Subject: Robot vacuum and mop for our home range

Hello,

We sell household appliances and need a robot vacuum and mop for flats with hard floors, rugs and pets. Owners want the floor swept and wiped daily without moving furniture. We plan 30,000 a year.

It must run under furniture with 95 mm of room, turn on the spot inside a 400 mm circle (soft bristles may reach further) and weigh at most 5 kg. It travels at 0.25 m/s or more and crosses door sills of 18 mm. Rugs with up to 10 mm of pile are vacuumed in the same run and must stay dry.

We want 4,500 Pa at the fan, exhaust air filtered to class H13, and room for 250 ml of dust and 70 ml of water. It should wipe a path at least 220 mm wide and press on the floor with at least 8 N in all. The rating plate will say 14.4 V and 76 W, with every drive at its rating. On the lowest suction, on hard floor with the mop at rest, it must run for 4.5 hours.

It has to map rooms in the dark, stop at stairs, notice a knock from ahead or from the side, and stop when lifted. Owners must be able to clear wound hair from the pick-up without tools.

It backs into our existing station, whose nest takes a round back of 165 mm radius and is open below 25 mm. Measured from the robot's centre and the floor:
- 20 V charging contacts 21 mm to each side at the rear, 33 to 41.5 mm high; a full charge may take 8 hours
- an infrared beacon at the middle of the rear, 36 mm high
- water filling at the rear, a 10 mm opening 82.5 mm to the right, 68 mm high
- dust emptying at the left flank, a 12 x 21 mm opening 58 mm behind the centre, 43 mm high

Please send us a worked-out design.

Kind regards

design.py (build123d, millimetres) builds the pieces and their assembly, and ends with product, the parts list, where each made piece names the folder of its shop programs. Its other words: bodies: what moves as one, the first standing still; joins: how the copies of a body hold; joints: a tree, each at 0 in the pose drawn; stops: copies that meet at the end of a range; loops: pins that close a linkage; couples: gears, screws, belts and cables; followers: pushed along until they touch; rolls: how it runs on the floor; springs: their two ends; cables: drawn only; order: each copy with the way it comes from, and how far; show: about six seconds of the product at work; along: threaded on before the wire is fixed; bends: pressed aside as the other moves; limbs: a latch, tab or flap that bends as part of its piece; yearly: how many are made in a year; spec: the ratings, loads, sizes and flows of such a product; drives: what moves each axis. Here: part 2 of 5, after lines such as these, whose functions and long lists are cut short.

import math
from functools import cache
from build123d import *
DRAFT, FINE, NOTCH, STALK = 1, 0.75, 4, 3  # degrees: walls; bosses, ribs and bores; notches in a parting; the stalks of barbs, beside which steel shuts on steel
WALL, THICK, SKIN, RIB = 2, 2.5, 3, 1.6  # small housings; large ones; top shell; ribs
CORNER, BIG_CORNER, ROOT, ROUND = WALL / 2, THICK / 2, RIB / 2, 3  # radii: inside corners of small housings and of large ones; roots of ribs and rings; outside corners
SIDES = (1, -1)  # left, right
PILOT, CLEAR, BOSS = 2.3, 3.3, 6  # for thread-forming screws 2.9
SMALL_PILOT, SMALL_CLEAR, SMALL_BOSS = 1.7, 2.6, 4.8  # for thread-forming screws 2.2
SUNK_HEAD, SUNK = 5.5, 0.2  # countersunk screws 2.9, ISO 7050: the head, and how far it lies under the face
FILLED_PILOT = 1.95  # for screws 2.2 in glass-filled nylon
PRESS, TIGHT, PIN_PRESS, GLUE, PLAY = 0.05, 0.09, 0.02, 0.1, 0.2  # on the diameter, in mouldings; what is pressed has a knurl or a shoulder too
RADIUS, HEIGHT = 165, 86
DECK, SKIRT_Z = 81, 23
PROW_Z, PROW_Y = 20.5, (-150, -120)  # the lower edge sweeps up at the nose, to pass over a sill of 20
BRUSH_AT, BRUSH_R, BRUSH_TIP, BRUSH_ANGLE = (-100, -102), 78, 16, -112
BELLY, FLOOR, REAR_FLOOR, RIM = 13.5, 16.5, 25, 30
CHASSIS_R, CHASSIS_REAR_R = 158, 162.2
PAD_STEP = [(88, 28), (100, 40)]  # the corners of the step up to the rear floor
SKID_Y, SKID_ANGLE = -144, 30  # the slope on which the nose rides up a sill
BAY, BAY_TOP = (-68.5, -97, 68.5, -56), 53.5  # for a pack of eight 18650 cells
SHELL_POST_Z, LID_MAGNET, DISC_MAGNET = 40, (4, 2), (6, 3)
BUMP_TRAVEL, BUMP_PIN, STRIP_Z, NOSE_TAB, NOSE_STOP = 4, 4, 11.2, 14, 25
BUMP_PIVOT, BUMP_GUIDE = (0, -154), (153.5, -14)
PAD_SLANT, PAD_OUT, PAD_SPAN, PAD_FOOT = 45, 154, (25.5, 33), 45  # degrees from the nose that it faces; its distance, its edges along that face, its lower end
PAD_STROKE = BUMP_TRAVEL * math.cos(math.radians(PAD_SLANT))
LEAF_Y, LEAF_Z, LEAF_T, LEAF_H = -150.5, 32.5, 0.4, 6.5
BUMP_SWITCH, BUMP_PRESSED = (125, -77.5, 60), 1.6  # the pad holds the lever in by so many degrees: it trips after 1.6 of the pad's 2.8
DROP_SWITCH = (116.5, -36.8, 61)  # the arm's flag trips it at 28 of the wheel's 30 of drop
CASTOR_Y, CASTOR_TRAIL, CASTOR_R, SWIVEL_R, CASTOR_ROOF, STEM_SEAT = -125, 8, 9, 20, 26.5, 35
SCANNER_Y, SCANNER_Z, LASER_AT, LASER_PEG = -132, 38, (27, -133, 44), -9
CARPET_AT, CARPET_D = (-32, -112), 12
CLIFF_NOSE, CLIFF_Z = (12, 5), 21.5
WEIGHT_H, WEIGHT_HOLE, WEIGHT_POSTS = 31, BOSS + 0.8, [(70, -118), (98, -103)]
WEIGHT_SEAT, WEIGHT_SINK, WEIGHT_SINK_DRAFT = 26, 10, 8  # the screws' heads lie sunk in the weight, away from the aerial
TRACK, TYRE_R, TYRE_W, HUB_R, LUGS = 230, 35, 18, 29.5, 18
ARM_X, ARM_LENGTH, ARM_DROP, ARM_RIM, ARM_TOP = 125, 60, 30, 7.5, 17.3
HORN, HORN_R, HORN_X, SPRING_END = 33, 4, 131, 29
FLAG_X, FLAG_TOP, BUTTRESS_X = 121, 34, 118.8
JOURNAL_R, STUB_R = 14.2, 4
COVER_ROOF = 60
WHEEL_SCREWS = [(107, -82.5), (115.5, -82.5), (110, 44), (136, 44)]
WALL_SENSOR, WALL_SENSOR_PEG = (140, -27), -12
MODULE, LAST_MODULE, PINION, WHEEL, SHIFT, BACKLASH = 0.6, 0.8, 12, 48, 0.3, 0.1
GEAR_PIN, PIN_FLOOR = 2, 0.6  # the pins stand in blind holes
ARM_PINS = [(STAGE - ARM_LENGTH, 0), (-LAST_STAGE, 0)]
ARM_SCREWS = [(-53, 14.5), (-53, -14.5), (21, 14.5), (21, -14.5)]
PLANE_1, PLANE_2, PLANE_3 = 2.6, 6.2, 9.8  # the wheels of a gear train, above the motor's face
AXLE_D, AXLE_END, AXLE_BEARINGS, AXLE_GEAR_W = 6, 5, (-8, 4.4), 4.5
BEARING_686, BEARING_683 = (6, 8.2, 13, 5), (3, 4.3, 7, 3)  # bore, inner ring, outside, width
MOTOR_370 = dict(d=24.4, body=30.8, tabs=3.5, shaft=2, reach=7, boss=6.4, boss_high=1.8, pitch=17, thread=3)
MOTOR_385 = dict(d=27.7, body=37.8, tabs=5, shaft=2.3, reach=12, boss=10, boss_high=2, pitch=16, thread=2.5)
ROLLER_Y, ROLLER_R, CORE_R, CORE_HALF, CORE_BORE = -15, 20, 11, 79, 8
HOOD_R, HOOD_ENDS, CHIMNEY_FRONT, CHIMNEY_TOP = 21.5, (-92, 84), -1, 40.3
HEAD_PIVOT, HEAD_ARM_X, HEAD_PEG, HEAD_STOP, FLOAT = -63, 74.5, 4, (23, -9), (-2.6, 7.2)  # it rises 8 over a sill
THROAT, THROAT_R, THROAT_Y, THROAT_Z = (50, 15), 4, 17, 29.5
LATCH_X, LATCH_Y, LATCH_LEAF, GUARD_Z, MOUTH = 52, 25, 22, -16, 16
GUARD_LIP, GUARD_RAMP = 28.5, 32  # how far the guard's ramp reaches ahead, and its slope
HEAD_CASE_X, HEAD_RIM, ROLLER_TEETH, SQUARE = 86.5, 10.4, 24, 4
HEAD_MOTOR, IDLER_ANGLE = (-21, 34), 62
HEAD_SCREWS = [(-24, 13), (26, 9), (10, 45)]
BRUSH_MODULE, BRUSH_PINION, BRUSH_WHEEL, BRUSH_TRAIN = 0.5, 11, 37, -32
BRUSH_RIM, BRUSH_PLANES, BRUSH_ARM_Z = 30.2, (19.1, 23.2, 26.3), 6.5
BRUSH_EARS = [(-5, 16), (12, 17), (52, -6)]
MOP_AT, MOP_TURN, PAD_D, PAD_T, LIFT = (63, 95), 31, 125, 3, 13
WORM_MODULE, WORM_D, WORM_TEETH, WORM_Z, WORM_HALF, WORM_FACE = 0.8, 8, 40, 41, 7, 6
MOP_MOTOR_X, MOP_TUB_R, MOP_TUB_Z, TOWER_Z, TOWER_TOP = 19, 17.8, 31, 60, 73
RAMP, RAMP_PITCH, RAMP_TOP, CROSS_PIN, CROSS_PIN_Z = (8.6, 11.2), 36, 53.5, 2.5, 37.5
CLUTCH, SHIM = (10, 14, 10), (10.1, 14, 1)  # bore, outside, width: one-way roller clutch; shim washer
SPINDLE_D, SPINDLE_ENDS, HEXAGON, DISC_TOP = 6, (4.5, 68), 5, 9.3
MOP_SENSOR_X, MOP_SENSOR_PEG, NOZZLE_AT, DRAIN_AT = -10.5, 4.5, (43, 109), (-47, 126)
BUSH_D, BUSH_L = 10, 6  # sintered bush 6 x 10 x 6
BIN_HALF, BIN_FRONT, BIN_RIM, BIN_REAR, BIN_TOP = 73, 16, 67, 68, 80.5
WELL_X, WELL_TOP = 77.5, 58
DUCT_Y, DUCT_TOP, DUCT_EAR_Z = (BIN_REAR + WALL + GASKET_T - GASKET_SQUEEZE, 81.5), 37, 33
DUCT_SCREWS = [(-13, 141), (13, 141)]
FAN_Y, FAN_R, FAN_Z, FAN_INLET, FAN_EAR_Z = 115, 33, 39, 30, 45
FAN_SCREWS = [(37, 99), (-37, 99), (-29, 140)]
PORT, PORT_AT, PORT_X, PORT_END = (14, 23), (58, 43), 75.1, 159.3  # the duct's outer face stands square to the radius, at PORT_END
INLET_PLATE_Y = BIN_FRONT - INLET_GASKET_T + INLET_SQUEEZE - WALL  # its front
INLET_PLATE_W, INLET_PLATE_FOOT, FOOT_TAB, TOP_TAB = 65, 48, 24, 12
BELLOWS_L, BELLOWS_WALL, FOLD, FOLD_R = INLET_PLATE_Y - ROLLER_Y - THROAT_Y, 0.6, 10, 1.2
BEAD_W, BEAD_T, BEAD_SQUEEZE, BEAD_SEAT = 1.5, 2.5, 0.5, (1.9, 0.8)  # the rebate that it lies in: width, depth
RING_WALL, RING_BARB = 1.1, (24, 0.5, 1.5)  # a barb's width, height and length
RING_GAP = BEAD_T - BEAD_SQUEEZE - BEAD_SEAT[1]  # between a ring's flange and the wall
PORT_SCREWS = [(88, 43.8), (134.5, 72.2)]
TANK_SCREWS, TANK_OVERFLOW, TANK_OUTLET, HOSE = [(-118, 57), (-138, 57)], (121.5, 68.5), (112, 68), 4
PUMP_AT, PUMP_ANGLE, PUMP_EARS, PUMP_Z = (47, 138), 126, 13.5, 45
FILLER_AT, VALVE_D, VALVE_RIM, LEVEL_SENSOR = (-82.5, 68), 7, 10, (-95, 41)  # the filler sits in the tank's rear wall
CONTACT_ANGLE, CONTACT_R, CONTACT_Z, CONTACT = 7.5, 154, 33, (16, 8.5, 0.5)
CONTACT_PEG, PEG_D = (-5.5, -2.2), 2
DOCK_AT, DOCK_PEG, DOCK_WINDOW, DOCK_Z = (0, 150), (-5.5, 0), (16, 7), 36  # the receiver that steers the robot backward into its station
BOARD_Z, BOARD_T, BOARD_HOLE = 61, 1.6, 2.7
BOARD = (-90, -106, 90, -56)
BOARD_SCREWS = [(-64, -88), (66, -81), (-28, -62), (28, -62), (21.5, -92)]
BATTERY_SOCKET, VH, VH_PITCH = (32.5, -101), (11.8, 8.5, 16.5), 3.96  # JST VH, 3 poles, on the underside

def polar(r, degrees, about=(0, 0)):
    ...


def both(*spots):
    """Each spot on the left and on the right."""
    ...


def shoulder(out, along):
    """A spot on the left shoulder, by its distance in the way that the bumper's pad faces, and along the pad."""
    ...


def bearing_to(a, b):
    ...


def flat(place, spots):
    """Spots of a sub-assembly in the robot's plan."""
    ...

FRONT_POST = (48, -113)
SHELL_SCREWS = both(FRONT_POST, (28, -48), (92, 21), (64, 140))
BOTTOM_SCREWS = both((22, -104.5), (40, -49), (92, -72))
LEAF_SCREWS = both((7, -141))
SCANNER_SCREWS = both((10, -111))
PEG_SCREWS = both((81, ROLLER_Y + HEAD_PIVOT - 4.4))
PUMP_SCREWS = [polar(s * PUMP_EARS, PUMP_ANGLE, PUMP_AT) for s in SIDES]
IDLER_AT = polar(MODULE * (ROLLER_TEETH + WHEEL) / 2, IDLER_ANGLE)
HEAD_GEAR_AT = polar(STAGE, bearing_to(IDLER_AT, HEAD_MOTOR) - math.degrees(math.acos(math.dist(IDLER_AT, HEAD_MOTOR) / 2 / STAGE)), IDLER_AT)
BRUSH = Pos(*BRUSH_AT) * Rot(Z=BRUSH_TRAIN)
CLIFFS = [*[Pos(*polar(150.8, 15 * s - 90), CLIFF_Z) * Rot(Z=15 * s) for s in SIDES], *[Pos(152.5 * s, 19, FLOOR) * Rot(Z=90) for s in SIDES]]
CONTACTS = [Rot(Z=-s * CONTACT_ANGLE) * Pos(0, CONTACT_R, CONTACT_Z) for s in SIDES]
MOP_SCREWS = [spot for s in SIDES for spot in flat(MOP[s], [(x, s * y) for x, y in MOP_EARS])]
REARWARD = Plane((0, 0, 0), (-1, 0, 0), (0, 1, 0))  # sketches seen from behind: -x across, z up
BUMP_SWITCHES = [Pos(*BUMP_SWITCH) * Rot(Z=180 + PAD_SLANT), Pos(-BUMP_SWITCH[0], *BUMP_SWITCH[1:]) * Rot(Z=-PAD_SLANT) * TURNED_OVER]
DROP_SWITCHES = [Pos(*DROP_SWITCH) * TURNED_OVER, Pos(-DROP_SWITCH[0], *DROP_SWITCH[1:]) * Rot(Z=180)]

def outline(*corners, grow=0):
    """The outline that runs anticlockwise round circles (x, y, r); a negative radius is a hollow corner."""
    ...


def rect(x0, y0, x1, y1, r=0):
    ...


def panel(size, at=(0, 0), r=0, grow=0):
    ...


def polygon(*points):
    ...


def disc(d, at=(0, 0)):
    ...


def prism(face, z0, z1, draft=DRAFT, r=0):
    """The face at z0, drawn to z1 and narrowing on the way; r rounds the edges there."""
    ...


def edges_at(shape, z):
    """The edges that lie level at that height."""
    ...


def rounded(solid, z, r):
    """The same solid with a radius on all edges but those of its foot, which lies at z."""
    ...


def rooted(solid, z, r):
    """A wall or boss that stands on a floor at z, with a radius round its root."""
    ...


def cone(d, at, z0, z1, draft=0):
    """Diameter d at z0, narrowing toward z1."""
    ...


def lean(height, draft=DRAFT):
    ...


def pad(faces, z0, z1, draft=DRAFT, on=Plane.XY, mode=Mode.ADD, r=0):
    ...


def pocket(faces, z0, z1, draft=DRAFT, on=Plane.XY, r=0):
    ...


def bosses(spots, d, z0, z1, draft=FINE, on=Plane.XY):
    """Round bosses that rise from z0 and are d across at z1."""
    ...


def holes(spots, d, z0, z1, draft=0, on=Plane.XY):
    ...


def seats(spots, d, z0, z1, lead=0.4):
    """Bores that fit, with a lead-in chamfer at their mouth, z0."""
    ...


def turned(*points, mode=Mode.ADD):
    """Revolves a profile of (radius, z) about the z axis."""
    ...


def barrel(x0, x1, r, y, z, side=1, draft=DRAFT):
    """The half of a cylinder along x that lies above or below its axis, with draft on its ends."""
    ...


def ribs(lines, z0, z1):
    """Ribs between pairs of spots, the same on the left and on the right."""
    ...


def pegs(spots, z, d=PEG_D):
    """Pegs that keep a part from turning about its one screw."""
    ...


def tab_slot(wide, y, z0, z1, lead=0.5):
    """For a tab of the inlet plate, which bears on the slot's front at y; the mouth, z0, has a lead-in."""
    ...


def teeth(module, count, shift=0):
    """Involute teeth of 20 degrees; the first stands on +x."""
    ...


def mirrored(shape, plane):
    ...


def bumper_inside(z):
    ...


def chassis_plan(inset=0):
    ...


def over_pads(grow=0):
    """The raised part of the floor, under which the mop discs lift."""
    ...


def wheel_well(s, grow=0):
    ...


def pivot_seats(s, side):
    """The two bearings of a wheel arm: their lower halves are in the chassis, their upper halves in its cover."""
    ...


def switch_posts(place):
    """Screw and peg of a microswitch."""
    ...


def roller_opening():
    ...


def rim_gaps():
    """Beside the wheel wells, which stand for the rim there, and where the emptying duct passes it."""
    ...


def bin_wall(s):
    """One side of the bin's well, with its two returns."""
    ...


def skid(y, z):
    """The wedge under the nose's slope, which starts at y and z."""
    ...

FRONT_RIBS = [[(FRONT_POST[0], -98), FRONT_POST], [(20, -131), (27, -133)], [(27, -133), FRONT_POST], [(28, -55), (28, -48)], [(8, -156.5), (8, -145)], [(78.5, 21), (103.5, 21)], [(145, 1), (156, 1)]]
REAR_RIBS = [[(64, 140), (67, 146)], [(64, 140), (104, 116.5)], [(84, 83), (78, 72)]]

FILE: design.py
@cache
def make_chassis():
    under_rear, bay_roof, castor, axis_y = REAR_FLOOR - THICK, BAY_TOP + THICK, [(0, CASTOR_Y)], ROLLER_Y + HEAD_PIVOT
    alcove, over_tab = (VH[0] + 2.4, VH[1] + 4), PROW_Z + WALL + 0.3
    clocked = [(both(LASER_AT[:2]), both((LASER_AT[0], LASER_AT[1] + LASER_PEG)), FLOOR, LASER_AT[2]),  # screws, pegs, foot, top
               ([DOCK_AT, *[flat(c, [(0, 0)])[0] for c in CONTACTS]], [*flat(Pos(*DOCK_AT), [DOCK_PEG]), *[flat(c, [CONTACT_PEG])[0] for c in CONTACTS]], REAR_FLOOR, CONTACT_Z)]
    posts = [  # spots, foot, top
        ([p for p in SHELL_SCREWS if p[1] < 30], FLOOR, SHELL_POST_Z), ([p for p in SHELL_SCREWS if p[1] > 30], REAR_FLOOR, SHELL_POST_Z),
        (both(*WHEEL_SCREWS[:2]), FLOOR, TYRE_R), (both(*WHEEL_SCREWS[2:]), REAR_FLOOR, TYRE_R), (flat(BRUSH, BRUSH_EARS), FLOOR, BRUSH_RIM - WALL),
        (WEIGHT_POSTS, FLOOR, FLOOR + WEIGHT_SEAT - 0.3), (both(LASER_AT[:2]), FLOOR, LASER_AT[2]), (SCANNER_SCREWS, CASTOR_ROOF + THICK, SCANNER_Z),
        (MOP_SCREWS, REAR_FLOOR, WORM_Z - WALL), (FAN_SCREWS, REAR_FLOOR, FAN_EAR_Z), (PUMP_SCREWS, REAR_FLOOR, PUMP_Z),
        ([*DUCT_SCREWS, *PORT_SCREWS, LEVEL_SENSOR], REAR_FLOOR, DUCT_EAR_Z), (clocked[1][0], REAR_FLOOR, CONTACT_Z)]
    with BuildPart() as chassis:
        pad(chassis_plan(), RIM, BELLY)
        pad((disc(2 * bumper_inside(RIM) - PLAY, (0, BUMP_TRAVEL)) & rect(-NOSE_STOP / 2, -RADIUS, NOSE_STOP / 2, SKID_Y)).face(), RIM, FLOOR)  # the bumper's stop at the nose
        pocket(chassis_plan(THICK), RIM, FLOOR, r=BIG_CORNER)
        with BuildPart():  # the raised floor, and the radius in which the rim stands on it
            add(rooted(prism(over_pads(THICK), FLOOR, REAR_FLOOR, r=ROUND), FLOOR, BIG_CORNER))
            with BuildPart():
                pad(rect(-RADIUS, PAD_STEP[1][1] + 1, RADIUS, RADIUS), REAR_FLOOR, RIM - 1)
                pocket(disc(2 * (CHASSIS_REAR_R - THICK)), RIM, REAR_FLOOR, r=BIG_CORNER)
            pad(disc(2 * CHASSIS_REAR_R - 2.4), FLOOR, RIM, 0, mode=Mode.INTERSECT)
        add(rim_gaps(), mode=Mode.SUBTRACT)
        with BuildPart():  # the floor rises at the nose
            pad(skid(SKID_Y + 0.8, FLOOR), -RADIUS, RADIUS, 0, Plane.YZ)
            pad(chassis_plan(1.2), FLOOR, RIM, 0, mode=Mode.INTERSECT)
        pad(rect(-12.5, BUMP_PIVOT[1] - 2.4, 12.5, SKID_Y), FLOOR, over_tab + THICK)
        for c in CLIFFS[:2]:
            pad(rect(-8, -5.8, 8, 6.6, 1), 0, FLOOR - CLIFF_Z, -DRAFT, Plane(c))
        with BuildPart():  # wheel wells
            wells = [prism(wheel_well(s, THICK + lean(TYRE_R - FLOOR, FINE)), FLOOR, TYRE_R, FINE) for s in SIDES]
            add([rooted(well, FLOOR, BIG_CORNER) for well in wells])
            pocket(rect(-TRACK / 2, -46.5, TRACK / 2, 17), FLOOR + THICK, FLOOR)  # beside the roller's opening they have no floor to run out into
            add(wells)
            pad(disc(2 * CHASSIS_R - 1), FLOOR, TYRE_R + 1, FINE, mode=Mode.INTERSECT)
        add(rooted(prism(rect(BAY[0] - THICK, BAY[1] - THICK, BAY[2] + THICK, BAY[3] + THICK, 5), FLOOR, bay_roof, FINE, ROUND), FLOOR, BIG_CORNER))
        pocket(polygon((BAY[3], bay_roof + 1), (BAY[3] + 3, bay_roof - 2), (BAY[3] + 3, bay_roof + 1)), BAY[0] - 9, BAY[2] + 9, 0, Plane.YZ)  # the roller's motor swings past this edge
        add(rooted(prism(panel(alcove, BATTERY_SOCKET, 3.5, THICK), FLOOR, bay_roof, FINE), FLOOR, BIG_CORNER))
        add(rooted(prism(disc(2 * (SWIVEL_R + 3.3), *castor), FLOOR, CASTOR_ROOF + THICK, r=THICK), FLOOR, BIG_CORNER))
        # Bin well: two side walls with returns; the left one is open for the emptying port
        for s in SIDES:
            wall, rear = prism(bin_wall(s), FLOOR, WELL_TOP, FINE), prism(rect(-RADIUS, PAD_STEP[0][1] + 1, RADIUS, RADIUS), REAR_FLOOR, WELL_TOP + 1)
            add(rooted(wall, FLOOR, CORNER))
            add(rooted((wall - prism(disc(2 * RADIUS), BELLY, REAR_FLOOR)).solid(), REAR_FLOOR, CORNER) & rear)
        ribs([[(BIN_HALF - lean(BIN_RIM - y, FINE) + PLAY / 2, y), (WELL_X + 1, y)] for y in (21, 40)], FLOOR, WELL_TOP - 4)  # guides for the bin
        ribs(FRONT_RIBS, FLOOR, RIM - 2)
        # Bosses that stand close to a wall are joined to it
        pad([rect(x - BOSS / 2, y, x + BOSS / 2, y - math.copysign(6, y)) for x, y in both(*WHEEL_SCREWS[:2])], FLOOR, TYRE_R)
        pad([rect(x - BOSS / 2, y, x + BOSS / 2, y - math.copysign(5, y)) for x, y in both(*WHEEL_SCREWS[2:])], REAR_FLOOR - 1, TYRE_R)
        pad([outline((x, y, BOSS / 2 - 0.2), (*polar(CHASSIS_REAR_R - 3.6, bearing_to((0, 0), (x, y))), BOSS / 2 - 0.2)) for x, y in MOP_SCREWS if math.hypot(x, y) > 150], REAR_FLOOR, RIM - 0.5)
        ribs(REAR_RIBS, REAR_FLOOR, RIM - 0.5)
        pocket(rect(WELL_X - 3, PORT_AT[0] - 11, WELL_X + 5, PORT_AT[0] + 11), WELL_TOP, REAR_FLOOR, FINE)
        # From below
        pocket(over_pads(), BELLY, under_rear, r=BIG_CORNER)
        pocket(skid(SKID_Y, BELLY), -RADIUS, RADIUS, 0, Plane.YZ)
        pocket(rect(-NOSE_TAB / 2 - 0.8, -RADIUS, NOSE_TAB / 2 + 0.8, SKID_Y + 2), BELLY, over_tab)
        pocket(rect(*BAY, 2.5), BELLY, BAY_TOP, FINE, r=BIG_CORNER)
        pocket(panel(alcove, BATTERY_SOCKET, 1), BELLY, bay_roof, FINE)  # for the battery's lead and plug
        pocket(disc(2 * (SWIVEL_R + 0.9), *castor), BELLY, CASTOR_ROOF, r=BIG_CORNER)
        pocket([wheel_well(s) for s in SIDES], TYRE_R, BELLY, FINE)
        add([seat for s in SIDES for seat in pivot_seats(s, -1)], mode=Mode.SUBTRACT)
        pocket(roller_opening(), BELLY, FLOOR, 0)
        bosses([BUMP_PIVOT], BUMP_PIN, over_tab, PROW_Z, 0)
        bosses(both(BUMP_GUIDE), BUMP_PIN, BELLY, STRIP_Z, 0)
        # Saddles for the roller head's pegs
        pad([rect(s * 76.5, axis_y - 4.2, s * 80.3, axis_y + 4.2) for s in SIDES], FLOOR, ROLLER_R + 2.2, FINE)
        bosses(PEG_SCREWS, SMALL_BOSS, FLOOR, ROLLER_R + 2.2)
        add([barrel(x, x + 11, HEAD_PEG / 2 + 0.1, axis_y, ROLLER_R, -1) for x in (75, -86)], mode=Mode.SUBTRACT)
        pocket([panel((11, HEAD_PEG + PLAY + 2 * lean(3)), at) for at in both((80.5, axis_y))], ROLLER_R + 3, ROLLER_R)
        holes(PEG_SCREWS, SMALL_PILOT + 0.1, ROLLER_R + 2.2, BELLY + 1.2, FINE)
        # Screw bosses
        for screws, spots, foot, top in clocked:
            bosses(spots, 4, foot, top)
            pad([Pos(*a) * Rot(Z=bearing_to(a, b)) * rect(0, -RIB / 2, math.dist(a, b), RIB / 2) for a, b in zip(screws, spots)], foot, top - 1, FINE)
            pegs(spots, top)
        add([cone(BOSS, at, top, foot, -FINE) for spots, foot, top in posts for at in spots])
        add([cone(PILOT + 0.1, at, top, max(foot - 1.5, top - 18), FINE) for spots, foot, top in posts for at in spots], mode=Mode.SUBTRACT)
        bosses(BOTTOM_SCREWS, BOSS, FLOOR, BELLY + 10)
        holes(BOTTOM_SCREWS, PILOT + 0.1, BELLY, BELLY + 8.5, FINE)
        bosses(BOARD_SCREWS, SMALL_BOSS + 0.4, bay_roof - 1, BOARD_Z)
        holes(BOARD_SCREWS, SMALL_PILOT + 0.1, BOARD_Z, bay_roof - 0.6, FINE)
        bosses(LEAF_SCREWS, SMALL_BOSS, CASTOR_ROOF + THICK, LEAF_Z)
        holes(LEAF_SCREWS, SMALL_PILOT + 0.1, LEAF_Z, CASTOR_ROOF, FINE)
        bosses(castor, 9.5, CASTOR_ROOF + THICK, STEM_SEAT)
        holes(castor, STEM_D + 1.75 * PLAY, CASTOR_ROOF, STEM_SEAT, FINE)
        bosses([*both(NOZZLE_AT), DRAIN_AT], 3.4, REAR_FLOOR, REAR_FLOOR + 6)  # water nozzles and the overflow's drain, for hose 2 x 4
        holes([*both(NOZZLE_AT), DRAIN_AT], 1.7, under_rear, REAR_FLOOR + 6, FINE)
        # Openings in the floor
        for c in CLIFFS:
            pocket(panel(CLIFF_NOSE, r=1, grow=GLUE / 2), 0, BELLY - c.position.Z, -FINE, Plane(c))
        seats([CARPET_AT], CARPET_D + GLUE, FLOOR, BELLY)
        holes([BRUSH_AT], BUSH_D + 4, BELLY, FLOOR)
        holes(both(MOP_AT), BUSH_D + 4.4, under_rear, REAR_FLOOR)
        holes(TANK_SCREWS, CLEAR, under_rear, REAR_FLOOR)
        tab_slot(FOOT_TAB, INLET_PLATE_Y + WALL, FLOOR, BELLY)
    return chassis.part


@cache
def make_bottom_cover():
    with BuildPart() as cover:
        with BuildSketch(Plane.XY.offset(BELLY - THICK)):
            Circle(146)
            add(rect(-101, SKID_Y + 9, 101, -45.5), mode=Mode.INTERSECT)
            add([disc(2 * SWIVEL_R + 2, (0, CASTOR_Y)), disc(29, BRUSH_AT), disc(CARPET_D + 2, CARPET_AT)], mode=Mode.SUBTRACT)
        extrude(amount=THICK)
        pad([rect(x - 0.7, BAY[1] + 8, x + 0.7, BAY[3] - 8) for x in (-50, -17, 17, 50)], BELLY, BELLY + 1, 0)  # ribs under the battery
        holes(BOTTOM_SCREWS, CLEAR, BELLY - THICK, BELLY)
        holes(BOTTOM_SCREWS, SUNK_HEAD + 2 * SUNK, BELLY - THICK, BELLY - THICK + SUNK + (SUNK_HEAD - CLEAR) / 2 + 0.1, 45)  # no head stands out to catch on a sill
    return cover.part


WEIGHT = [(62, -136, 4), (88, -120, 4), (107.5, -102, 4), (107.5, -93, 4), (80, -93, 4), (72, -99, -4), (60, -107, 4), (*FRONT_POST, -7), (39, -130.5, 4)]


@cache
def make_front_weight():
    """Keeps the castor loaded while the pads are lifted."""
    with BuildPart() as weight:
        pad(outline(*WEIGHT), 0, WEIGHT_H, 0)
        holes(WEIGHT_POSTS, WEIGHT_HOLE, 0, WEIGHT_H)
        holes(WEIGHT_POSTS, WEIGHT_SINK, WEIGHT_SEAT, WEIGHT_H, -WEIGHT_SINK_DRAFT)
    return weight.part


LEAF_BEND, LEAF_NECK, LEAF_BLEND, LEAF_TAB, LEAF_CORNER = 1.6, 1.6, 1.5, (22, 13.5), 0.5
LEAF_ROOT, LEAF_LEG, LEAF_CURVE = 24, 25.7, 3.2  # half of the straight middle; a leg's length; the inside radius at its knee and nose
LEAF_SPLAY, LEAF_FREE = 7, 18  # degrees that the legs point forward, and that they are bent further than they sit
LEAF_NOSE = (RIM + 1 - LEAF_Z, RIM + 5 - LEAF_Z)  # the nose's lower and upper edge: close over the rim, so that the hook hardly twists the leg
LEAF_TAIL, LEAF_HOOK = 4.4, (2, 4)  # from the nose's bend to the hook; the hook's width, and its length under the nose


@cache
def make_bumper_spring():
    """Each leg is hooked behind the chassis's rim under preload, so the leg that a swing presses back centres the bumper with its whole force."""
    r, t, low, middle = LEAF_BEND, LEAF_T, LEAF_BEND + LEAF_T + LEAF_NECK, LEAF_CURVE + LEAF_T / 2
    (under, over), top = LEAF_NOSE, low + LEAF_H
    with BuildPart() as spring:
        with BuildSketch(Plane.XY.offset(under)):
            with BuildLine():
                root = Line((0, -t / 2), (LEAF_ROOT, -t / 2))
                knee = JernArc(root @ 1, root % 1, middle, -LEAF_SPLAY)
                leg = PolarLine(knee @ 1, LEAF_LEG, -LEAF_SPLAY)
                nose = JernArc(leg @ 1, leg % 1, middle, 90 + LEAF_SPLAY)
                tail = PolarLine(nose @ 1, LEAF_TAIL + LEAF_HOOK[0], 90)
            trace(line_width=t)
        extrude(amount=top - under)
        near, halfway, far = [(leg @ u).X for u in (0, 0.5, 1)]  # the lower edge stays high until it has passed the drop sensor
        x, y, _ = tail @ 1
        taper = polygon((0, low), (halfway, low), (far, under), (x + t, under), (x + t, over), (far, over), (near, top), (0, top))
        pad(taper, -LEAF_LEG, LEAF_LEG, 0, Plane.XZ, mode=Mode.INTERSECT)
        pad(rect(x - t / 2, y - LEAF_HOOK[0], x + t / 2, y), under, under - LEAF_HOOK[1], 0)
        fillet(spring.edges().filter_by(Axis.X).group_by(Axis.Z)[0], LEAF_CORNER)
        mirror(about=Plane.YZ)
        pad(bent_section(LEAF_TAB[1], low, r, t), -LEAF_TAB[0] / 2, LEAF_TAB[0] / 2, 0, Plane.YZ)
        fillet(spring.edges().filter_by(Axis.Z).group_by(Axis.Y)[-1], 1)
        fillet([spring.edges().filter_by(Axis.Y).sort_by_distance((s * LEAF_TAB[0] / 2, 0, low))[0] for s in SIDES], LEAF_BLEND)
        holes([(x, y - LEAF_Y) for x, y in LEAF_SCREWS], SMALL_CLEAR, 0, t)
    return spring.part


def bent_section(foot, leg, r, t):
    """A strip bent square: the foot runs to +x, the leg rises just behind x = 0."""
    with BuildSketch() as section:
        add([rect(r, 0, foot, t), rect(-t, r + t, 0, leg)])
        add((disc(2 * (r + t), (r, r + t)) - disc(2 * r, (r, r + t))) & rect(-t, 0, r, r + t))
    return section.sketch.face()


CONTACT_FOOT, CONTACT_OUT, CONTACT_BEND, SOLDER_EYE, SOLDER_HOLE = 13, 8.5, 1.5, (5.5, -2.2), 1.4


@cache
def make_charging_contact():
    wide, high, t = CONTACT
    with BuildPart() as contact:
        pad(bent_section(CONTACT_FOOT, high, CONTACT_BEND, t), -wide / 2, wide / 2, 0, Plane((0, CONTACT_OUT, 0), (0, -1, 0), (-1, 0, 0)))
        holes([(0, 0)], CLEAR, 0, t)
        holes([SOLDER_EYE], SOLDER_HOLE, 0, t)
        holes([CONTACT_PEG], PEG_D, 0, t)
    return contact.part


@cache
def make_main_board():
    with BuildPart() as board:
        pad(rect(*BOARD, 1.5), 0, BOARD_T, 0)
        holes(BOARD_SCREWS, BOARD_HOLE, 0, BOARD_T)
        holes([(BATTERY_SOCKET[0] + k * VH_PITCH, BATTERY_SOCKET[1]) for k in (-1, 0, 1)], 1.7, 0, BOARD_T)
    return board.part


# ---------------------------------------------------------------- castor
STEM_D, STEM_HEAD, STEM_HEAD_Z, CASTOR_W, SWIVEL_FOOT = 5, (8, 1.5), 19.5, 13, 14.5
CASTOR_PIN, CASTOR_NECK = (3, 16), 2.55
CASTOR_FINGER, CASTOR_SLIT, CASTOR_SLIT_Z = 2.3, 1.1, 13.6  # at the finger's root: its thickness, the width of the slits beside it, its height


@cache
def make_castor_swivel():
    sole, foot, top = 3.5, SWIVEL_FOOT, CASTOR_ROOF - 1.5
    cheeks = [prism(rect(s * (CASTOR_W / 2 + 0.2), -25, s * (CASTOR_W / 2 + 2.8), 25), top - 1, sole, FINE) for s in SIDES]
    with BuildPart() as swivel:
        pad(disc(2 * SWIVEL_R), foot, top, 2, r=ROUND)
        for hollow in (cone(2 * (SWIVEL_R - 1.8), (0, 0), foot, top - THICK, 2) - cheeks).solids():
            add(hollow.fillet(BIG_CORNER, [edge for edge in hollow.edges() if edge.center().Z > foot + 1]), mode=Mode.SUBTRACT)
        with BuildPart():  # cheeks, which lead a sill's edge on down to the roller
            add(cheeks)
            pad(polygon((-17.2, foot + 3), (-17.2, foot + 0.3), (-1, sole), (12, sole), (17.2, foot + 2), (17.2, foot + 3)), -SWIVEL_R, SWIVEL_R, 0, Plane.YZ, Mode.INTERSECT)
        add(rooted(cone(9, (0, 0), top - THICK, STEM_HEAD_Z), top - THICK, ROOT))
        bosses([(0, 0)], 10, top, CASTOR_ROOF, 0)
        seats([(0, 0)], STEM_D - PRESS, STEM_HEAD_Z, CASTOR_ROOF)
        # The pin snaps into a blind keyhole in each cheek, so that the roller pulls out for cleaning
        d, half, y, neck = CASTOR_PIN[0], CASTOR_PIN[1] / 2 + PLAY / 2, CASTOR_TRAIL, CASTOR_NECK / 2
        holes([(y, CASTOR_R)], d + PRESS, -half, half, on=Plane.YZ)
        pocket(polygon((y - d / 2 - 0.4, sole), (y + d / 2 + 0.4, sole), (y + neck, CASTOR_R - 1.6), (y + neck, CASTOR_R), (y - neck, CASTOR_R), (y - neck, CASTOR_R - 1.6)), -half, half, 0, Plane.YZ)
        with BuildPart(mode=Mode.SUBTRACT):  # two slits make the keyhole's front lip a spring finger; the rear lip, which takes a sill's push, stays solid
            r, top = CASTOR_SLIT / 2, CASTOR_SLIT_Z
            for u in (y - d / 2 + r, y - d / 2 - CASTOR_FINGER - r):
                pad(outline((u, 0, r + lean(top, FINE)), (u, top, r)), -SWIVEL_R, SWIVEL_R, 0, Plane.YZ)
            pocket(rect(-half, y - d / 2 - r, half, y), 0, CASTOR_R, 0)
    return swivel.part


@cache
def make_castor_roller():
    half = CASTOR_W / 2
    with BuildPart() as roller:
        with BuildSketch(Plane.XZ):
            with BuildLine():
                edge = CASTOR_R - 1.2
                side = [(edge, half), (edge - 1.6, half), (edge - 1.8, 1.2), (3.4, 1.2), (3.2, half), (1.6, half)]
                Polyline(*side, *[(r, -z) for r, z in reversed(side)])
                ThreePointArc((edge, -half), (CASTOR_R, 0), (edge, half))
            make_face()
        revolve(axis=Axis.Z)
    return roller.part


STEM_GROOVE, STEM_TOP = (4, STEM_SEAT + 0.1, STEM_SEAT + 0.85), STEM_SEAT + 2.4  # for E-clip DIN 6799 4


@cache
def make_castor_stem():
    r, (groove, low, high), head = STEM_D / 2, STEM_GROOVE, STEM_HEAD_Z
    with BuildPart() as stem:  # knurled under its head
        turned((0, head - STEM_HEAD[1]), (STEM_HEAD[0] / 2, head - STEM_HEAD[1]), (STEM_HEAD[0] / 2, head), (r, head), (r, low), (groove / 2, low), (groove / 2, high), (r, high), (r, STEM_TOP - 0.4), (r - 0.4, STEM_TOP), (0, STEM_TOP))
    return stem.part


# ---------------------------------------------------------------- spur gears
def pinion(module, count, bore, width):
    with BuildPart() as gear:
        pad(teeth(module, count, SHIFT), 0, width, 0)
        seats([(0, 0)], bore - 0.04, width, 0, 0.3)
    return gear.part


def compound_gear(module, wheel, wide, small_module, small, high):
    """A wheel from z = 0, with a pinion on it that runs up to high."""
    root = module * (wheel / 2 - 1.25 - SHIFT)
    with BuildPart() as gear:
        pad(teeth(module, wheel, -SHIFT), 0, wide, 0)
        pad(teeth(small_module, small, SHIFT), wide, high, 0)
        turned((2.6, 0), (root - 1.6, 0), (root - 1.6, wide - 1.8), (2.6, wide - 1.8), mode=Mode.SUBTRACT)
        holes([(0, 0)], GEAR_PIN + PLAY, 0, high)
    return gear.part


@cache
def make_wheel_pinion():
    return pinion(MODULE, PINION, MOTOR_370["shaft"], 4.5)


@cache
def make_roller_pinion():
    return pinion(MODULE, PINION, MOTOR_385["shaft"], 4.5)


@cache
def make_brush_pinion():
    return pinion(BRUSH_MODULE, BRUSH_PINION, MOTOR_370["shaft"], 4)


@cache
def make_first_gear():
    """In both wheel arms and in the roller drive."""
    return compound_gear(MODULE, WHEEL, 3, MODULE, PINION, 7.4)


@cache
def make_second_gear():
    return compound_gear(MODULE, WHEEL, 3, LAST_MODULE, PINION, 8.8)


@cache
def make_brush_gear():
    return compound_gear(BRUSH_MODULE, BRUSH_WHEEL, 2.5, BRUSH_MODULE, BRUSH_PINION, 6.7)


@cache
def make_axle_gear():
    low, wide, hub = AXLE_BEARINGS[1] + BEARING_686[3], AXLE_GEAR_W, BEARING_686[1] / 2
    with BuildPart() as gear:
        pad(teeth(LAST_MODULE, WHEEL, -SHIFT), PLANE_3, PLANE_3 + wide, 0)
        turned((hub, PLANE_3 + WALL), (15.8, PLANE_3 + WALL), (15.8, PLANE_3 + wide), (hub, PLANE_3 + wide), mode=Mode.SUBTRACT)
        bosses([(0, 0)], 2 * hub, low, PLANE_3 + 5, 0)
        seats([(0, 0)], AXLE_END - PRESS, low, PLANE_3 + 5, 0.3)
    return gear.part


@cache
def make_idler():
    with BuildPart() as gear:
        pad(teeth(MODULE, WHEEL, -SHIFT), 0, 3.5, 0)
        turned((2.6, WALL), (11.8, WALL), (11.8, 3.5), (2.6, 3.5), mode=Mode.SUBTRACT)
        holes([(0, 0)], GEAR_PIN + PLAY, 0, 3.5)
    return gear.part


@cache
def make_roller_gear():
    seat, top = BEARING_686[3] / 2, HEAD_RIM + WALL
    with BuildPart() as gear:
        pad(teeth(MODULE, ROLLER_TEETH, SHIFT), PLANE_2, PLANE_2 + 3.5, 0)
        bosses([(0, 0)], 7.8, PLANE_2, seat)
        bosses([(0, 0)], BEARING_686[0] + 0.04, seat, -5, 0)
        bosses([(0, 0)], 5.8, PLANE_2 + 3.5, top, 0)
        pad(panel((SQUARE, SQUARE), r=0.5), -5, -10.5, FINE)
        holes([(0, 0)], 2.8, top, -3.5, FINE)
    return gear.part


@cache
def make_brush_spindle():
    low, seat = BRUSH_PLANES[0], FLOOR + WALL
    with BuildPart() as gear:
        pad(teeth(BRUSH_MODULE, BRUSH_WHEEL, -SHIFT), low, low + 3.5, 0)
        turned((2.8, low + WALL), (6.8, low + WALL), (6.8, low + 3.5), (2.8, low + 3.5), mode=Mode.SUBTRACT)
        bosses([(0, 0)], 8, low, seat, 0)
        bosses([(0, 0)], SPINDLE_D - 1.3 * PLAY, seat, 12)
        pad(panel((SQUARE, SQUARE), r=0.5), 12, BRUSH_ARM_Z, FINE)
        holes([(0, 0)], GEAR_PIN + 1.5 * PLAY, low + 3.5, FLOOR + 0.3, FINE)
        holes([(0, 0)], SMALL_PILOT + 0.1, BRUSH_ARM_Z, FLOOR - 1, FINE)
    return gear.part


def motor_seat(motor, at, z0, z1):
    """The hole that centres a motor's boss, and those for its two screws."""
    holes([at], motor["boss"] + 0.1, z0, z1)
    holes([(at[0], at[1] + s * motor["pitch"] / 2) for s in SIDES], motor["thread"] + 0.4, z0, z1)


# ---------------------------------------------------------------- wheel modules
ARM_R = 22.8
ARM_INSIDE = [(-ARM_LENGTH, 0, JOURNAL_R - 1.1), (*ARM_PINS[0], 16), (0, 0, ARM_R - WALL), (*ARM_PINS[0], 16)]
ARM_CROWN = [(*ARM_PINS[0], 5), (*ARM_PINS[1], 15.8), (0, 0, ARM_R - WALL), (*ARM_PINS[1], 15.8)]


def arm_ears(r):
    return [outline((x, y, r), (x - math.copysign(2, x), y * 0.9, r)) for x, y in ARM_SCREWS]

@cache
def make_left_wheel_arm():
    pivot, axle, (outer, inner), (_, _, bore, wide) = (-ARM_LENGTH, 0), [(0, 0)], AXLE_BEARINGS, BEARING_686
    with BuildPart() as arm:
        pad(outline(*ARM_INSIDE, grow=WALL), ARM_RIM, 0, FINE)
        pad(outline((*pivot, HORN_R), (-ARM_LENGTH, HORN, HORN_R)), ARM_RIM, ARM_RIM - 3, 0)  # horn for the spring
        pad(rect(-ARM_LENGTH - 3.8, JOURNAL_R - 0.4, -ARM_LENGTH - 2, FLAG_TOP), ARM_RIM - 3, FLAG_X - ARM_X, FINE)  # flag for the switch
        pad(arm_ears(SMALL_BOSS / 2), ARM_RIM, 0, FINE)
        pocket(outline(*ARM_INSIDE), ARM_RIM, WALL, FINE, r=CORNER)
        bosses(ARM_SCREWS[:2], SMALL_BOSS - 0.4, WALL, ARM_RIM)
        holes(ARM_SCREWS, FILLED_PILOT, ARM_RIM, 1.2, FINE)
        holes([(-ARM_LENGTH, HORN)], 3, ARM_RIM, ARM_RIM - 3)
        sleeve = cone(2 * JOURNAL_R + 1, pivot, 104.8 - ARM_X, 0, -FINE)  # round the motor; it is the inner journal, and has a radius at its root where the floor has room for one
        add((sleeve + (rooted(sleeve, 0, CORNER) & prism(polygon(pivot, polar(40, -60, pivot), polar(40, 60, pivot)), 0, -ARM_LENGTH))).solid())
        bosses([pivot], 2 * JOURNAL_R, 104.8 - ARM_X, 101.8 - ARM_X)
        pocket(disc(MOTOR_370["d"] + 0.8, pivot), 101.8 - ARM_X, 0, FINE, r=ROOT)
        motor_seat(MOTOR_370, pivot, 0, WALL)
        add([rooted(cone(16.6, *axle, top, foot, -FINE), foot, CORNER) for foot, top in ((WALL, inner + wide), (0, outer))])
        seats(axle, bore - PRESS, outer, outer + wide)
        seats(axle, bore - PRESS, inner + wide, inner, 0.6)
        holes(axle, 11.4, inner, outer + wide, FINE)
        bosses(ARM_PINS[:1], 4.8, WALL, PLANE_1 - 0.15, 0)
        bosses(ARM_PINS[1:], 4.8, WALL, PLANE_2 - 0.15)
        for pin, plane in zip(ARM_PINS, (PLANE_1, PLANE_2)):
            seats([pin], GEAR_PIN - PIN_PRESS, plane - 0.15, PIN_FLOOR, 0.3)
    return arm.part


@cache
def make_right_wheel_arm():
    return mirrored(make_left_wheel_arm(), Plane.XZ)


@cache
def make_arm_cover():
    face, ceiling, pivot = ARM_RIM + WALL, ARM_TOP - WALL, [(-ARM_LENGTH, 0)]
    with BuildPart() as cover:
        pad([outline(*ARM_INSIDE, grow=WALL), *arm_ears(SMALL_BOSS / 2)], ARM_RIM, face)
        crown = prism(outline(*ARM_CROWN, grow=WALL - 0.1), face, ARM_TOP, r=WALL)
        add((crown + (rooted(crown, face, CORNER) & prism(rect(-ARM_LENGTH, -ARM_R, ARM_PINS[1][0] - 4, ARM_R), face, ARM_TOP + 1, 0))).solid())
        pocket(outline(*ARM_CROWN), ARM_RIM, ceiling, FINE, r=CORNER)
        bosses(pivot, 2 * STUB_R + 3, face, 136.5 - ARM_X, 0)  # the outer journal, with its thrust collar
        bosses(pivot, 2 * STUB_R, 136.5 - ARM_X, 139.4 - ARM_X, 0)
        holes(pivot, 4.4, ARM_RIM, 137.6 - ARM_X, FINE)
        bosses(ARM_PINS[:1], 4.8, ceiling, PLANE_1 + 7.6)
        for pin, mouth in zip(ARM_PINS, (PLANE_1 + 7.6, ceiling)):
            seats([pin], GEAR_PIN + 0.05, mouth, ARM_TOP - PIN_FLOOR, 0.3)
        holes(ARM_SCREWS, SMALL_CLEAR, ARM_RIM, face)
    return cover.part


TYRE_OUT = TRACK / 2 + TYRE_W / 2 - ARM_X
TYRE_IN = TYRE_OUT - TYRE_W


@cache
def make_wheel_hub():
    web, centre = TYRE_IN + SKIN, [(0, 0)]
    with BuildPart() as hub:
        add(cone(2 * HUB_R, (0, 0), TYRE_OUT, TYRE_IN, FINE))
        pocket(disc(2 * (HUB_R - SKIN)), TYRE_OUT, web, FINE, r=SKIN / 2)
        add(rooted(cone(21, *centre, TYRE_OUT - 1, web, -FINE), web, CORNER))  # dust ring round the bearing boss
        with BuildPart():  # spokes
            spoke = rooted(prism(rect(8, -0.9, HUB_R - 0.5, 0.9), web, TYRE_OUT - 4, FINE), web, ROOT) & prism(rect(9.6, -3, HUB_R - 1.5, 3), web, TYRE_OUT, 0)
            add([Rot(Z=60 * k) * spoke for k in range(6)])
        pocket(disc(17.8), TYRE_OUT - 1, web, FINE, r=ROOT)
        add(rooted(cone(BEARING_686[1], *centre, AXLE_BEARINGS[0], web, -FINE), web, CORNER))
        seats(centre, AXLE_END - PRESS, AXLE_BEARINGS[0], TYRE_IN + 1.5, 0.3)
    return hub.part


@cache
def make_tyre():
    middle, pitch = (TYRE_OUT + TYRE_IN) / 2, 360 / LUGS
    with BuildPart() as tyre:
        for row, end in enumerate((TYRE_OUT, TYRE_IN)):  # two rows of lugs, half a pitch apart
            with BuildSketch() as tread:
                Circle(TYRE_R)
                with PolarLocations(TYRE_R, LUGS, pitch * (row + 0.5) / 2):
                    Trapezoid(5.6, 4, 70, rotation=90, mode=Mode.SUBTRACT)
            pad(tread.sketch.face(), middle, end, FINE)
        add(cone(2 * HUB_R, (0, 0), TYRE_OUT, TYRE_IN, FINE), mode=Mode.SUBTRACT)
    return tyre.part


AXLE_Z = (TYRE_IN + 2, AXLE_BEARINGS[0], AXLE_BEARINGS[1] + BEARING_686[3], PLANE_3 + 5)


def axle_profile():
    (a, b, c, d), r, end = AXLE_Z, AXLE_D / 2, AXLE_END / 2
    return [(0, a), (end - 0.4, a), (end, a + 0.4), (end, b), (r - 0.3, b), (r, b + 0.3), (r, c - 0.3), (r - 0.3, c), (end, c), (end, d - 0.4), (end - 0.4, d), (0, d)]


@cache
def make_axle():
    with BuildPart() as axle:  # both ends are knurled
        turned(*axle_profile())
    return axle.part


@cache
def make_left_wheel_cover():
    ceiling, drop = TYRE_R + ARM_R, math.radians(ARM_DROP)
    stop = (HORN_R + (COVER_ROOF - TYRE_R) * math.sin(drop)) / math.cos(drop) - ARM_LENGTH
    (bump_screw, bump_peg), (drop_screw, drop_peg) = switch_posts(BUMP_SWITCHES[0]), switch_posts(DROP_SWITCHES[0])
    face = PAD_OUT - PAD_STROKE + lean(COVER_ROOF - TYRE_R, FINE)
    buttress = [(BUTTRESS_X + 1, -76, 1), (BUTTRESS_X + 1, -90.5, 1), *[(*shoulder(face - 1, along), 1) for along in (21, 43)]]
    hollow = [(BUTTRESS_X + 3.2, -79.6, 1), *[(*shoulder(face - 3.2, along), 1) for along in (24.2, 35.7)]]

    def dome(grow, r):
        drum = Plane.YZ.location * cone(2 * (TYRE_R + 1.5 + grow), (0, TYRE_R), 100, 130)
        hood = (drum & prism(rect(104.9 - grow, -45, 125 + grow, 45), 50, 80, FINE)).solid()
        return hood.fillet(r, hood.edges().filter_by(GeomType.LINE, reverse=True))

    with BuildPart() as cover:
        pad(wheel_well(1, THICK), TYRE_R, COVER_ROOF, FINE)
        with BuildPart():  # over the tyre, with a radius round its root
            add(rooted((dome(WALL, ROUND) & prism(disc(2 * RADIUS), COVER_ROOF, DECK)).solid(), COVER_ROOF, CORNER))
            pad(wheel_well(1, THICK - 0.5), COVER_ROOF, DECK, 0, mode=Mode.INTERSECT)
        add(dome(WALL, ROUND))
        pad(outline(*buttress), TYRE_R, COVER_ROOF, FINE)  # the bumper's stop at the shoulder
        pocket(outline(*hollow), TYRE_R, ceiling, FINE, r=0.5)
        pad([outline((x, y, 3.8), (x, y - math.copysign(2.6, y), 3.8)) for x, y in WHEEL_SCREWS], TYRE_R, TYRE_R + THICK, 0)
        pocket(wheel_well(1), TYRE_R, ceiling, FINE, r=CORNER)
        add([dome(0, CORNER), *pivot_seats(1, 1)], mode=Mode.SUBTRACT)
        holes(WHEEL_SCREWS, CLEAR, TYRE_R, TYRE_R + THICK)
        pocket(rect(HORN_X - 2.2, -ARM_LENGTH - HORN_R - 0.6, HORN_X + 2.2, stop), ceiling, COVER_ROOF, 0)  # the slot's end stops the drop
        pocket(rect(FLAG_X - 0.8, -ARM_LENGTH - HORN_R - 0.6, HORN_X, -47), ceiling, COVER_ROOF, 0)
        pad(rect(HORN_X - 1.6, SPRING_END, HORN_X + 1.6, SPRING_END + 8), COVER_ROOF, TYRE_R + HORN + 3, FINE)  # the spring's anchor
        pocket(rect(HORN_X - 3, SPRING_END + 4, HORN_X + 3, SPRING_END + 6), TYRE_R + HORN + 3, TYRE_R + HORN - 0.5, FINE)
        pad(outline((*bump_screw, SMALL_BOSS / 2), (bump_screw[0], bump_screw[1] - 1, SMALL_BOSS / 2)), ceiling, COVER_ROOF - 8, FINE)
        add(cone(SMALL_BOSS, drop_screw, ceiling, COVER_ROOF - 7, FINE))
        bosses([drop_screw, drop_peg], SMALL_BOSS, COVER_ROOF, DROP_SWITCH[2], 0)
        for screw, peg, seat in ((bump_screw, bump_peg, BUMP_SWITCH[2]), (drop_screw, drop_peg, DROP_SWITCH[2])):
            holes([screw], SMALL_PILOT + 0.1, seat, seat - 8, FINE)
            bosses([peg], 2.2, seat, seat + 3, 0)
        pegs([(WALL_SENSOR[0], WALL_SENSOR[1] + WALL_SENSOR_PEG)], COVER_ROOF)
        bosses([WALL_SENSOR], SMALL_BOSS, ceiling, COVER_ROOF - 4.6, 0)
        holes([WALL_SENSOR], SMALL_PILOT, COVER_ROOF, COVER_ROOF - 4.6)
    return cover.part


@cache
def make_right_wheel_cover():
    return mirrored(make_left_wheel_cover(), Plane.YZ)


# 6 N at each tyre (4.5 N at full drop) and 5 N on each pad: a stronger wheel spring would raise the pads off the floor
WHEEL_SPRING = dict(wire=0.7, outer=7.6, active_coils=44, free_length=44, fitted_length=SPRING_END + ARM_LENGTH - HORN_R, ends="hooks", initial_tension=1.5)
SPRING_SEAT = CROSS_PIN_Z + CROSS_PIN / 2 + SHIM[2]
MOP_SPRING = dict(wire=0.7, outer=11.8, active_coils=4, free_length=33.5, fitted_length=TOWER_Z - SPRING_SEAT, ends="closed")


def ring(bore, outside, high):
    with BuildPart() as piece:
        bosses([(0, 0)], outside, 0, high, 0)
        holes([(0, 0)], bore, 0, high)
    return piece.part


def coil(spring):
    return ring(spring["outer"] - 2 * spring["wire"], spring["outer"], spring["fitted_length"])


@cache
def make_wheel_spring():
    return coil(WHEEL_SPRING)


@cache
def make_mop_spring():
    return coil(MOP_SPRING)


# ---------------------------------------------------------------- roller head
LATCHES, BARB_CATCH = [(x, s) for x in (LATCH_X, -LATCH_X) for s in SIDES], WALL + 0.15
CAP_D, CAP_FLANGE_X, CASE_BOSS = 12, -85, 16.6
FELT = (9.5, 20, 1.5)  # bore, outside, thickness


def throat(grow=0, z=0):
    return panel(THROAT, (0, z), THROAT_R + grow, grow)


def throat_opening(depth=HOOD_R + 4):
    window, rebate = prism(throat(z=THROAT_Z), THROAT_Y - WALL - 1.5, depth, 0), prism(throat(BEAD_SEAT[0], THROAT_Z), THROAT_Y - BEAD_SEAT[1], depth, 0)
    return REARWARD.location * (window + rebate).solid()


@cache
def make_roller_hood():
    (x0, x1), out, half = HOOD_ENDS, HOOD_R + WALL, THROAT[0] / 2 + BEAD_SEAT[0] + 1
    (y0, z0), (y1, z1) = HEAD_SCREWS[:2]
    back = THROAT_Y + lean(THROAT_Z, FINE)
    with BuildPart() as hood:
        add(barrel(x0 - WALL, x1 + WALL, out, 0, 0))
        pad(rect(-half - WALL, CHIMNEY_FRONT, half + WALL, back, 3), 0, CHIMNEY_TOP, FINE)
        fillet([edge for edge in hood.edges(Select.NEW) if edge.center().Z > 1], CORNER)
        pad([rect(x - 8, s * HOOD_R, x + 8, s * (LATCH_Y + 4.3), 1) for x, s in LATCHES], 0, WALL, 0)
        with BuildPart():  # the plate that carries the gear case
            with BuildSketch(Plane.YZ.offset(x1)):
                add(outline((y0 - 1, -4, 3.2), (y1 + 0.4, -4, 3.2), (y1, z1, 3.2), (y0, z0, 3.2)))
            extrude(amount=HEAD_CASE_X - x1)
            pad(rect(x1 + 0.35, -40, x1 + 9, 40), 0, 20, FINE, mode=Mode.INTERSECT)
        for s in SIDES:  # arms and pivot pegs
            x = s * HEAD_ARM_X
            pad(rect(x - 1.6, HEAD_PIVOT - 3, x + 1.6, -HOOD_R + 1), 0, 6, FINE)
            pad(rect(x - 1.6, HEAD_PIVOT - 3, x + 1.6, -28), 0, -2, FINE)
            bosses([(HEAD_PIVOT, 0)], HEAD_PEG - 0.1, x, s * 84, 0, Plane.YZ)
        add([rounded(barrel(x0, x1, HOOD_R, 0, 0), 0, CORNER), prism(rect(-half, CHIMNEY_FRONT + WALL, half, back - WALL, 1.5), 0, CHIMNEY_TOP - WALL, FINE, ROOT), throat_opening()], mode=Mode.SUBTRACT)
        pocket([rect(x - 4.4, s * (LATCH_Y - 1), x + 4.4, s * (LATCH_Y + 1.6)) for x, s in LATCHES], 0, WALL, 0)
        holes([(0, 0)], CASE_BOSS + 0.4, x1 - 1, HEAD_CASE_X, on=Plane.YZ)
        holes([(0, 0)], CAP_D + PLAY, x0 + 1, x0 - 3, on=Plane.YZ)
        holes(HEAD_SCREWS[:2], SMALL_CLEAR, x1, HEAD_CASE_X, on=Plane.YZ)
    return hood.part


def guard_ramp():
    """The wedge under the guard's front, which slopes to ride over a sill."""
    far = GUARD_LIP + 3
    side = polygon((-far, GUARD_Z), (-MOUTH - 1, GUARD_Z), (-far, GUARD_Z + lean(far - MOUTH - 1, GUARD_RAMP)))
    return Plane.YZ.location * prism(side, HOOD_ENDS[0] - 9, HOOD_ENDS[1] + 9, 0)


def stalk(x):
    """The width of one of the guard's barbs, from the sole up."""
    return prism(rect(x - 4.8, -40, x + 4.8, 40), GUARD_Z + WALL, 10, STALK)


@cache
def make_roller_guard():
    (x0, x1), out, sole = HOOD_ENDS, HOOD_R + WALL, GUARD_Z + WALL
    inner, outer, catch = LATCH_Y - 0.1, LATCH_Y + 1.3, BARB_CATCH
    barb = [(outer + 0.2, catch), (LATCH_Y + 2.3, catch), (LATCH_Y + 2.3, catch + 0.8), (LATCH_Y + 1, catch + 3.2), (inner + 0.3, catch + 3.2)]  # its back is square

    def ramp(y, above=0):
        return -y, GUARD_Z + lean(y - MOUTH - 1, GUARD_RAMP) + above

    with BuildPart() as guard:
        pad(rect(x0 - WALL, -out, x1 + WALL, out, 3), GUARD_Z, sole, 0)
        pad(rect(x0 - WALL, -out, x1 + WALL, out, 3), sole, 0, FINE)
        pocket([rect(CAP_FLANGE_X - 0.2, -HOOD_R, x1, HOOD_R, 1.5), rect(x0 - 0.3, -HOOD_R, CAP_FLANGE_X - 2.2, HOOD_R, 1.5)], 0, sole, FINE, r=CORNER)
        with BuildSketch() as lip:  # the ramp runs into the wall with a radius on each side
            wall = [(-out, sole), (lean(sole, FINE) - out, 0), (-HOOD_R, 0), (lean(sole, FINE) - HOOD_R, sole)]
            add([polygon(ramp(MOUTH + 1), (-MOUTH, sole), ramp(GUARD_LIP, 2.4), ramp(GUARD_LIP)), polygon(*wall[::-1])])
            fillet([v for v in lip.vertices() if ramp(MOUTH + 4, 2)[1] < v.Y < -1 and -out - 0.1 < v.X], CORNER)
        pad(lip.sketch.face(), x0 + 1, x1 - 1, 0, Plane.YZ)
        add(guard_ramp(), mode=Mode.SUBTRACT)
        pocket(rect(-CORE_HALF - 3.2, -MOUTH, CORE_HALF + 3.2, MOUTH, 2), sole, GUARD_Z, 0)
        holes([(0, 0)], CASE_BOSS + 0.4, x1 - 1, x1 + 3, on=Plane.YZ)
        holes([(0, 0)], CAP_D + PLAY, CAP_FLANGE_X + 1, x0 - 3, on=Plane.YZ)
        add([stalk(x) & prism(rect(x - 6, -outer, x + 6, -GUARD_LIP - 1), GUARD_Z, 0, 0) for x in (LATCH_X, -LATCH_X)], mode=Mode.SUBTRACT)  # under the front barbs
        for s in SIDES:  # the rear barbs stand on leaves, which a finger presses toward the wall to free them
            root = s * (LATCH_X - LATCH_LEAF)
            for top, draft in ((GUARD_Z, 0), (-6, FINE)):
                pad([rect(root, inner, s * (LATCH_X + 4.8), outer), rect(root, out - 1, root + s * 3, outer)], sole, top, draft)
        for x, s in LATCHES:
            root = sole if s > 0 else ramp(inner, 1.2)[1]
            with BuildPart():
                pad(polygon(*[(s * y, z) for y, z in [(inner, root), (outer, root), *barb]][::s]), x - 5, x + 5, 0, Plane.YZ)
                add(stalk(x), mode=Mode.INTERSECT)
    return guard.part


SQUEEGEE = [(0, 0), (0, -1.2), (1.2, -3.5), (2.2, -3.5), (1.6, -1.2), (7, -1.2), (7, 0)]
BLADE = [(7.75, -2), (9.5, -2), (9.5, -0.75), (ROLLER_R - 0.1, -0.6), (ROLLER_R - 0.1, 0.6), (9.5, 0.75), (9.5, 2), (7.75, 2)]


@cache
def make_squeegee():
    with BuildPart() as strip:
        pad(polygon(*SQUEEGEE), -CORE_HALF, CORE_HALF, 0)
    return strip.part


@cache
def make_roller_blade():
    with BuildPart() as blade:
        pad(polygon(*BLADE), -CORE_HALF, CORE_HALF, 0)
    return blade.part


@cache
def make_bristle_strip():
    with BuildPart() as strip:
        pad(polygon(*BLADE[:3], (CORE_R, -0.75), (ROLLER_R - 0.2, -1.6), (ROLLER_R - 0.2, 1.6), (CORE_R, 0.75), *BLADE[5:]), -CORE_HALF, CORE_HALF, 0)
    return strip.part


@cache
def make_roller_core():
    with BuildPart() as core:
        with BuildSketch(Plane.XY.offset(-CORE_HALF)):
            Circle(CORE_R)
            RectangleRounded(CORE_BORE, CORE_BORE, 1, mode=Mode.SUBTRACT)
            with PolarLocations(0, 6, 30):  # T-slots
                add([rect(7.7, -2.1, 9.6, 2.1), rect(9, -0.85, CORE_R + 1, 0.85)], mode=Mode.SUBTRACT)
        extrude(amount=2 * CORE_HALF)
    return core.part


def roller_end():
    """A flange on z = 0 with a square plug for the core."""
    bosses([(0, 0)], 2 * CORE_R + 2, 0, WALL, 0)
    bosses([(0, 0)], FELT[0] + 0.35, WALL, WALL + FELT[2] - 0.2, 0)  # the hair shield's seat
    pad(panel((CORE_BORE, CORE_BORE), r=1, grow=-GLUE / 2), 0, -3, 0)
    pad(panel((CORE_BORE, CORE_BORE), r=1, grow=-GLUE / 2), -3, -10)


@cache
def make_roller_drive_end():
    with BuildPart() as end:
        roller_end()
        holes([(0, 0)], BEARING_686[0] + 0.8, WALL, 2 * WALL)
        pocket(panel((SQUARE, SQUARE), r=0.5, grow=0.2), WALL, -8.5, FINE)
    return end.part


@cache
def make_roller_idle_end():
    with BuildPart() as end:
        roller_end()
        bosses([(0, 0)], 5, WALL, 2 * WALL, 0)
        seats([(0, 0)], BEARING_683[0] - PRESS, 2 * WALL, -2, 0.3)
        holes([(0, 0)], 4.4, -10, -2, DRAFT)
    return end.part


@cache
def make_roller_bearing_cap():
    with BuildPart() as cap:
        bosses([(0, 0)], 20, 0, 2.5, 0)
        bosses([(0, 0)], CAP_D - 0.2, 2.5, 11.5)
        seats([(0, 0)], BEARING_683[2] - PRESS, 0, 1 + BEARING_683[3], 0.8)
        holes([(0, 0)], 6, 1 + BEARING_683[3], 9.5, FINE)
    return cap.part


@cache
def make_hair_shield():
    return ring(*FELT)


HEAD_INSIDE = [(0, 0, 9), (*IDLER_AT, 15.8), (*HEAD_GEAR_AT, 15.8), (*HEAD_MOTOR, 11.6)]


@cache
def make_roller_gear_case():
    _, _, bore, wide = BEARING_686
    with BuildPart() as case:
        pad(outline(*HEAD_INSIDE, grow=WALL), HEAD_RIM, 0, FINE)
        pocket(outline(*HEAD_INSIDE), HEAD_RIM, WALL, FINE, r=CORNER)
        bosses(HEAD_SCREWS, SMALL_BOSS, HEAD_RIM, 0)
        for mouth in (0, HEAD_RIM):
            holes(HEAD_SCREWS, FILLED_PILOT, mouth, HEAD_RIM / 2, FINE)
        motor_seat(MOTOR_385, HEAD_MOTOR, 0, WALL)
        bosses([(0, 0)], CASE_BOSS, 0, -4)
        seats([(0, 0)], bore - PRESS, WALL, -wide / 2)
        holes([(0, 0)], 11, -wide / 2, -4)
        bosses([HEAD_GEAR_AT], 4.8, WALL, PLANE_1 - 0.15, 0)
        bosses([IDLER_AT], 4.8, WALL, PLANE_2 - 0.15)
        for pin, plane in ((HEAD_GEAR_AT, PLANE_1), (IDLER_AT, PLANE_2)):
            seats([pin], GEAR_PIN - PIN_PRESS, plane - 0.15, PIN_FLOOR, 0.3)
    return case.part


@cache
def make_roller_gear_cover():
    boss = PLANE_2 + 3.7 - HEAD_RIM
    with BuildPart() as cover:
        pad([outline(*HEAD_INSIDE, grow=WALL), *[disc(6, at) for at in HEAD_SCREWS]], 0, WALL, 0)
        bosses([IDLER_AT], 5, 0, boss, 0)
        bosses([HEAD_GEAR_AT, IDLER_AT], 4.4, WALL, WALL + 1.1, 0)
        for pin, mouth in ((HEAD_GEAR_AT, 0), (IDLER_AT, boss)):
            seats([pin], GEAR_PIN + 0.05, mouth, WALL + 0.3, 0.3)
        seats([(0, 0)], 5.8 + PLAY, 0, WALL)
        bosses([HEAD_MOTOR], 6, WALL, WALL + 1.1, 0)  # over the end of the motor's shaft
        holes([HEAD_MOTOR], 3.4, 0, WALL + 0.1)
        holes(HEAD_SCREWS, SMALL_CLEAR, 0, WALL)
    return cover.part


@cache
def make_bellows():
    """Silicone of 30 Shore A: one deep fold, which rolls as the head floats, between two beads."""
    root, t = BELLOWS_L / 2 - RING_GAP, BELLOWS_WALL
    fold = [(BEAD_W, t - root, t), (FOLD - FOLD_R, 0, FOLD_R - t), (BEAD_W, root - t, t)]
    with BuildPart() as bellows:
        with BuildSketch(Plane.YZ.shift_origin((0, THROAT[1] / 2, 0))):
            add(outline(*fold, grow=t))
            add([outline(*fold), rect(0, -root, BEAD_W, root)], mode=Mode.SUBTRACT)
            add([rect(0, s * root, BEAD_W, s * (root + BEAD_T)) for s in SIDES])
        sweep(path=throat().outer_wire())
    return bellows.part


@cache
def make_bellows_ring():
    """It snaps into the throat of the hood or the inlet plate, and its flange squeezes a bead of the bellows into the rebate; the wall's face lies at z = 0."""
    (wide, high, long), edge, tip = RING_BARB, THROAT[1] / 2, WALL + RING_BARB[2]
    barb = [(edge - RING_WALL, WALL), (edge + high, WALL), (edge + high, WALL + long / 5), (edge - PLAY, tip), (edge - RING_WALL, tip)]
    with BuildPart() as clamp:
        pad(throat(BEAD_W), -RING_GAP, -RING_GAP - RING_WALL, r=ROOT)
        pad(throat(-PLAY / 2), -RING_GAP, tip, FINE)
        chamfer(edges_at(clamp.part, tip), 0.3)
        pad([polygon(*[(s * y, z) for y, z in barb][::s]) for s in SIDES], -wide / 2, wide / 2, 0, Plane.YZ)
        pocket(throat(-PLAY / 2 - RING_WALL), -RING_GAP - RING_WALL, tip, FINE)
    return clamp.part
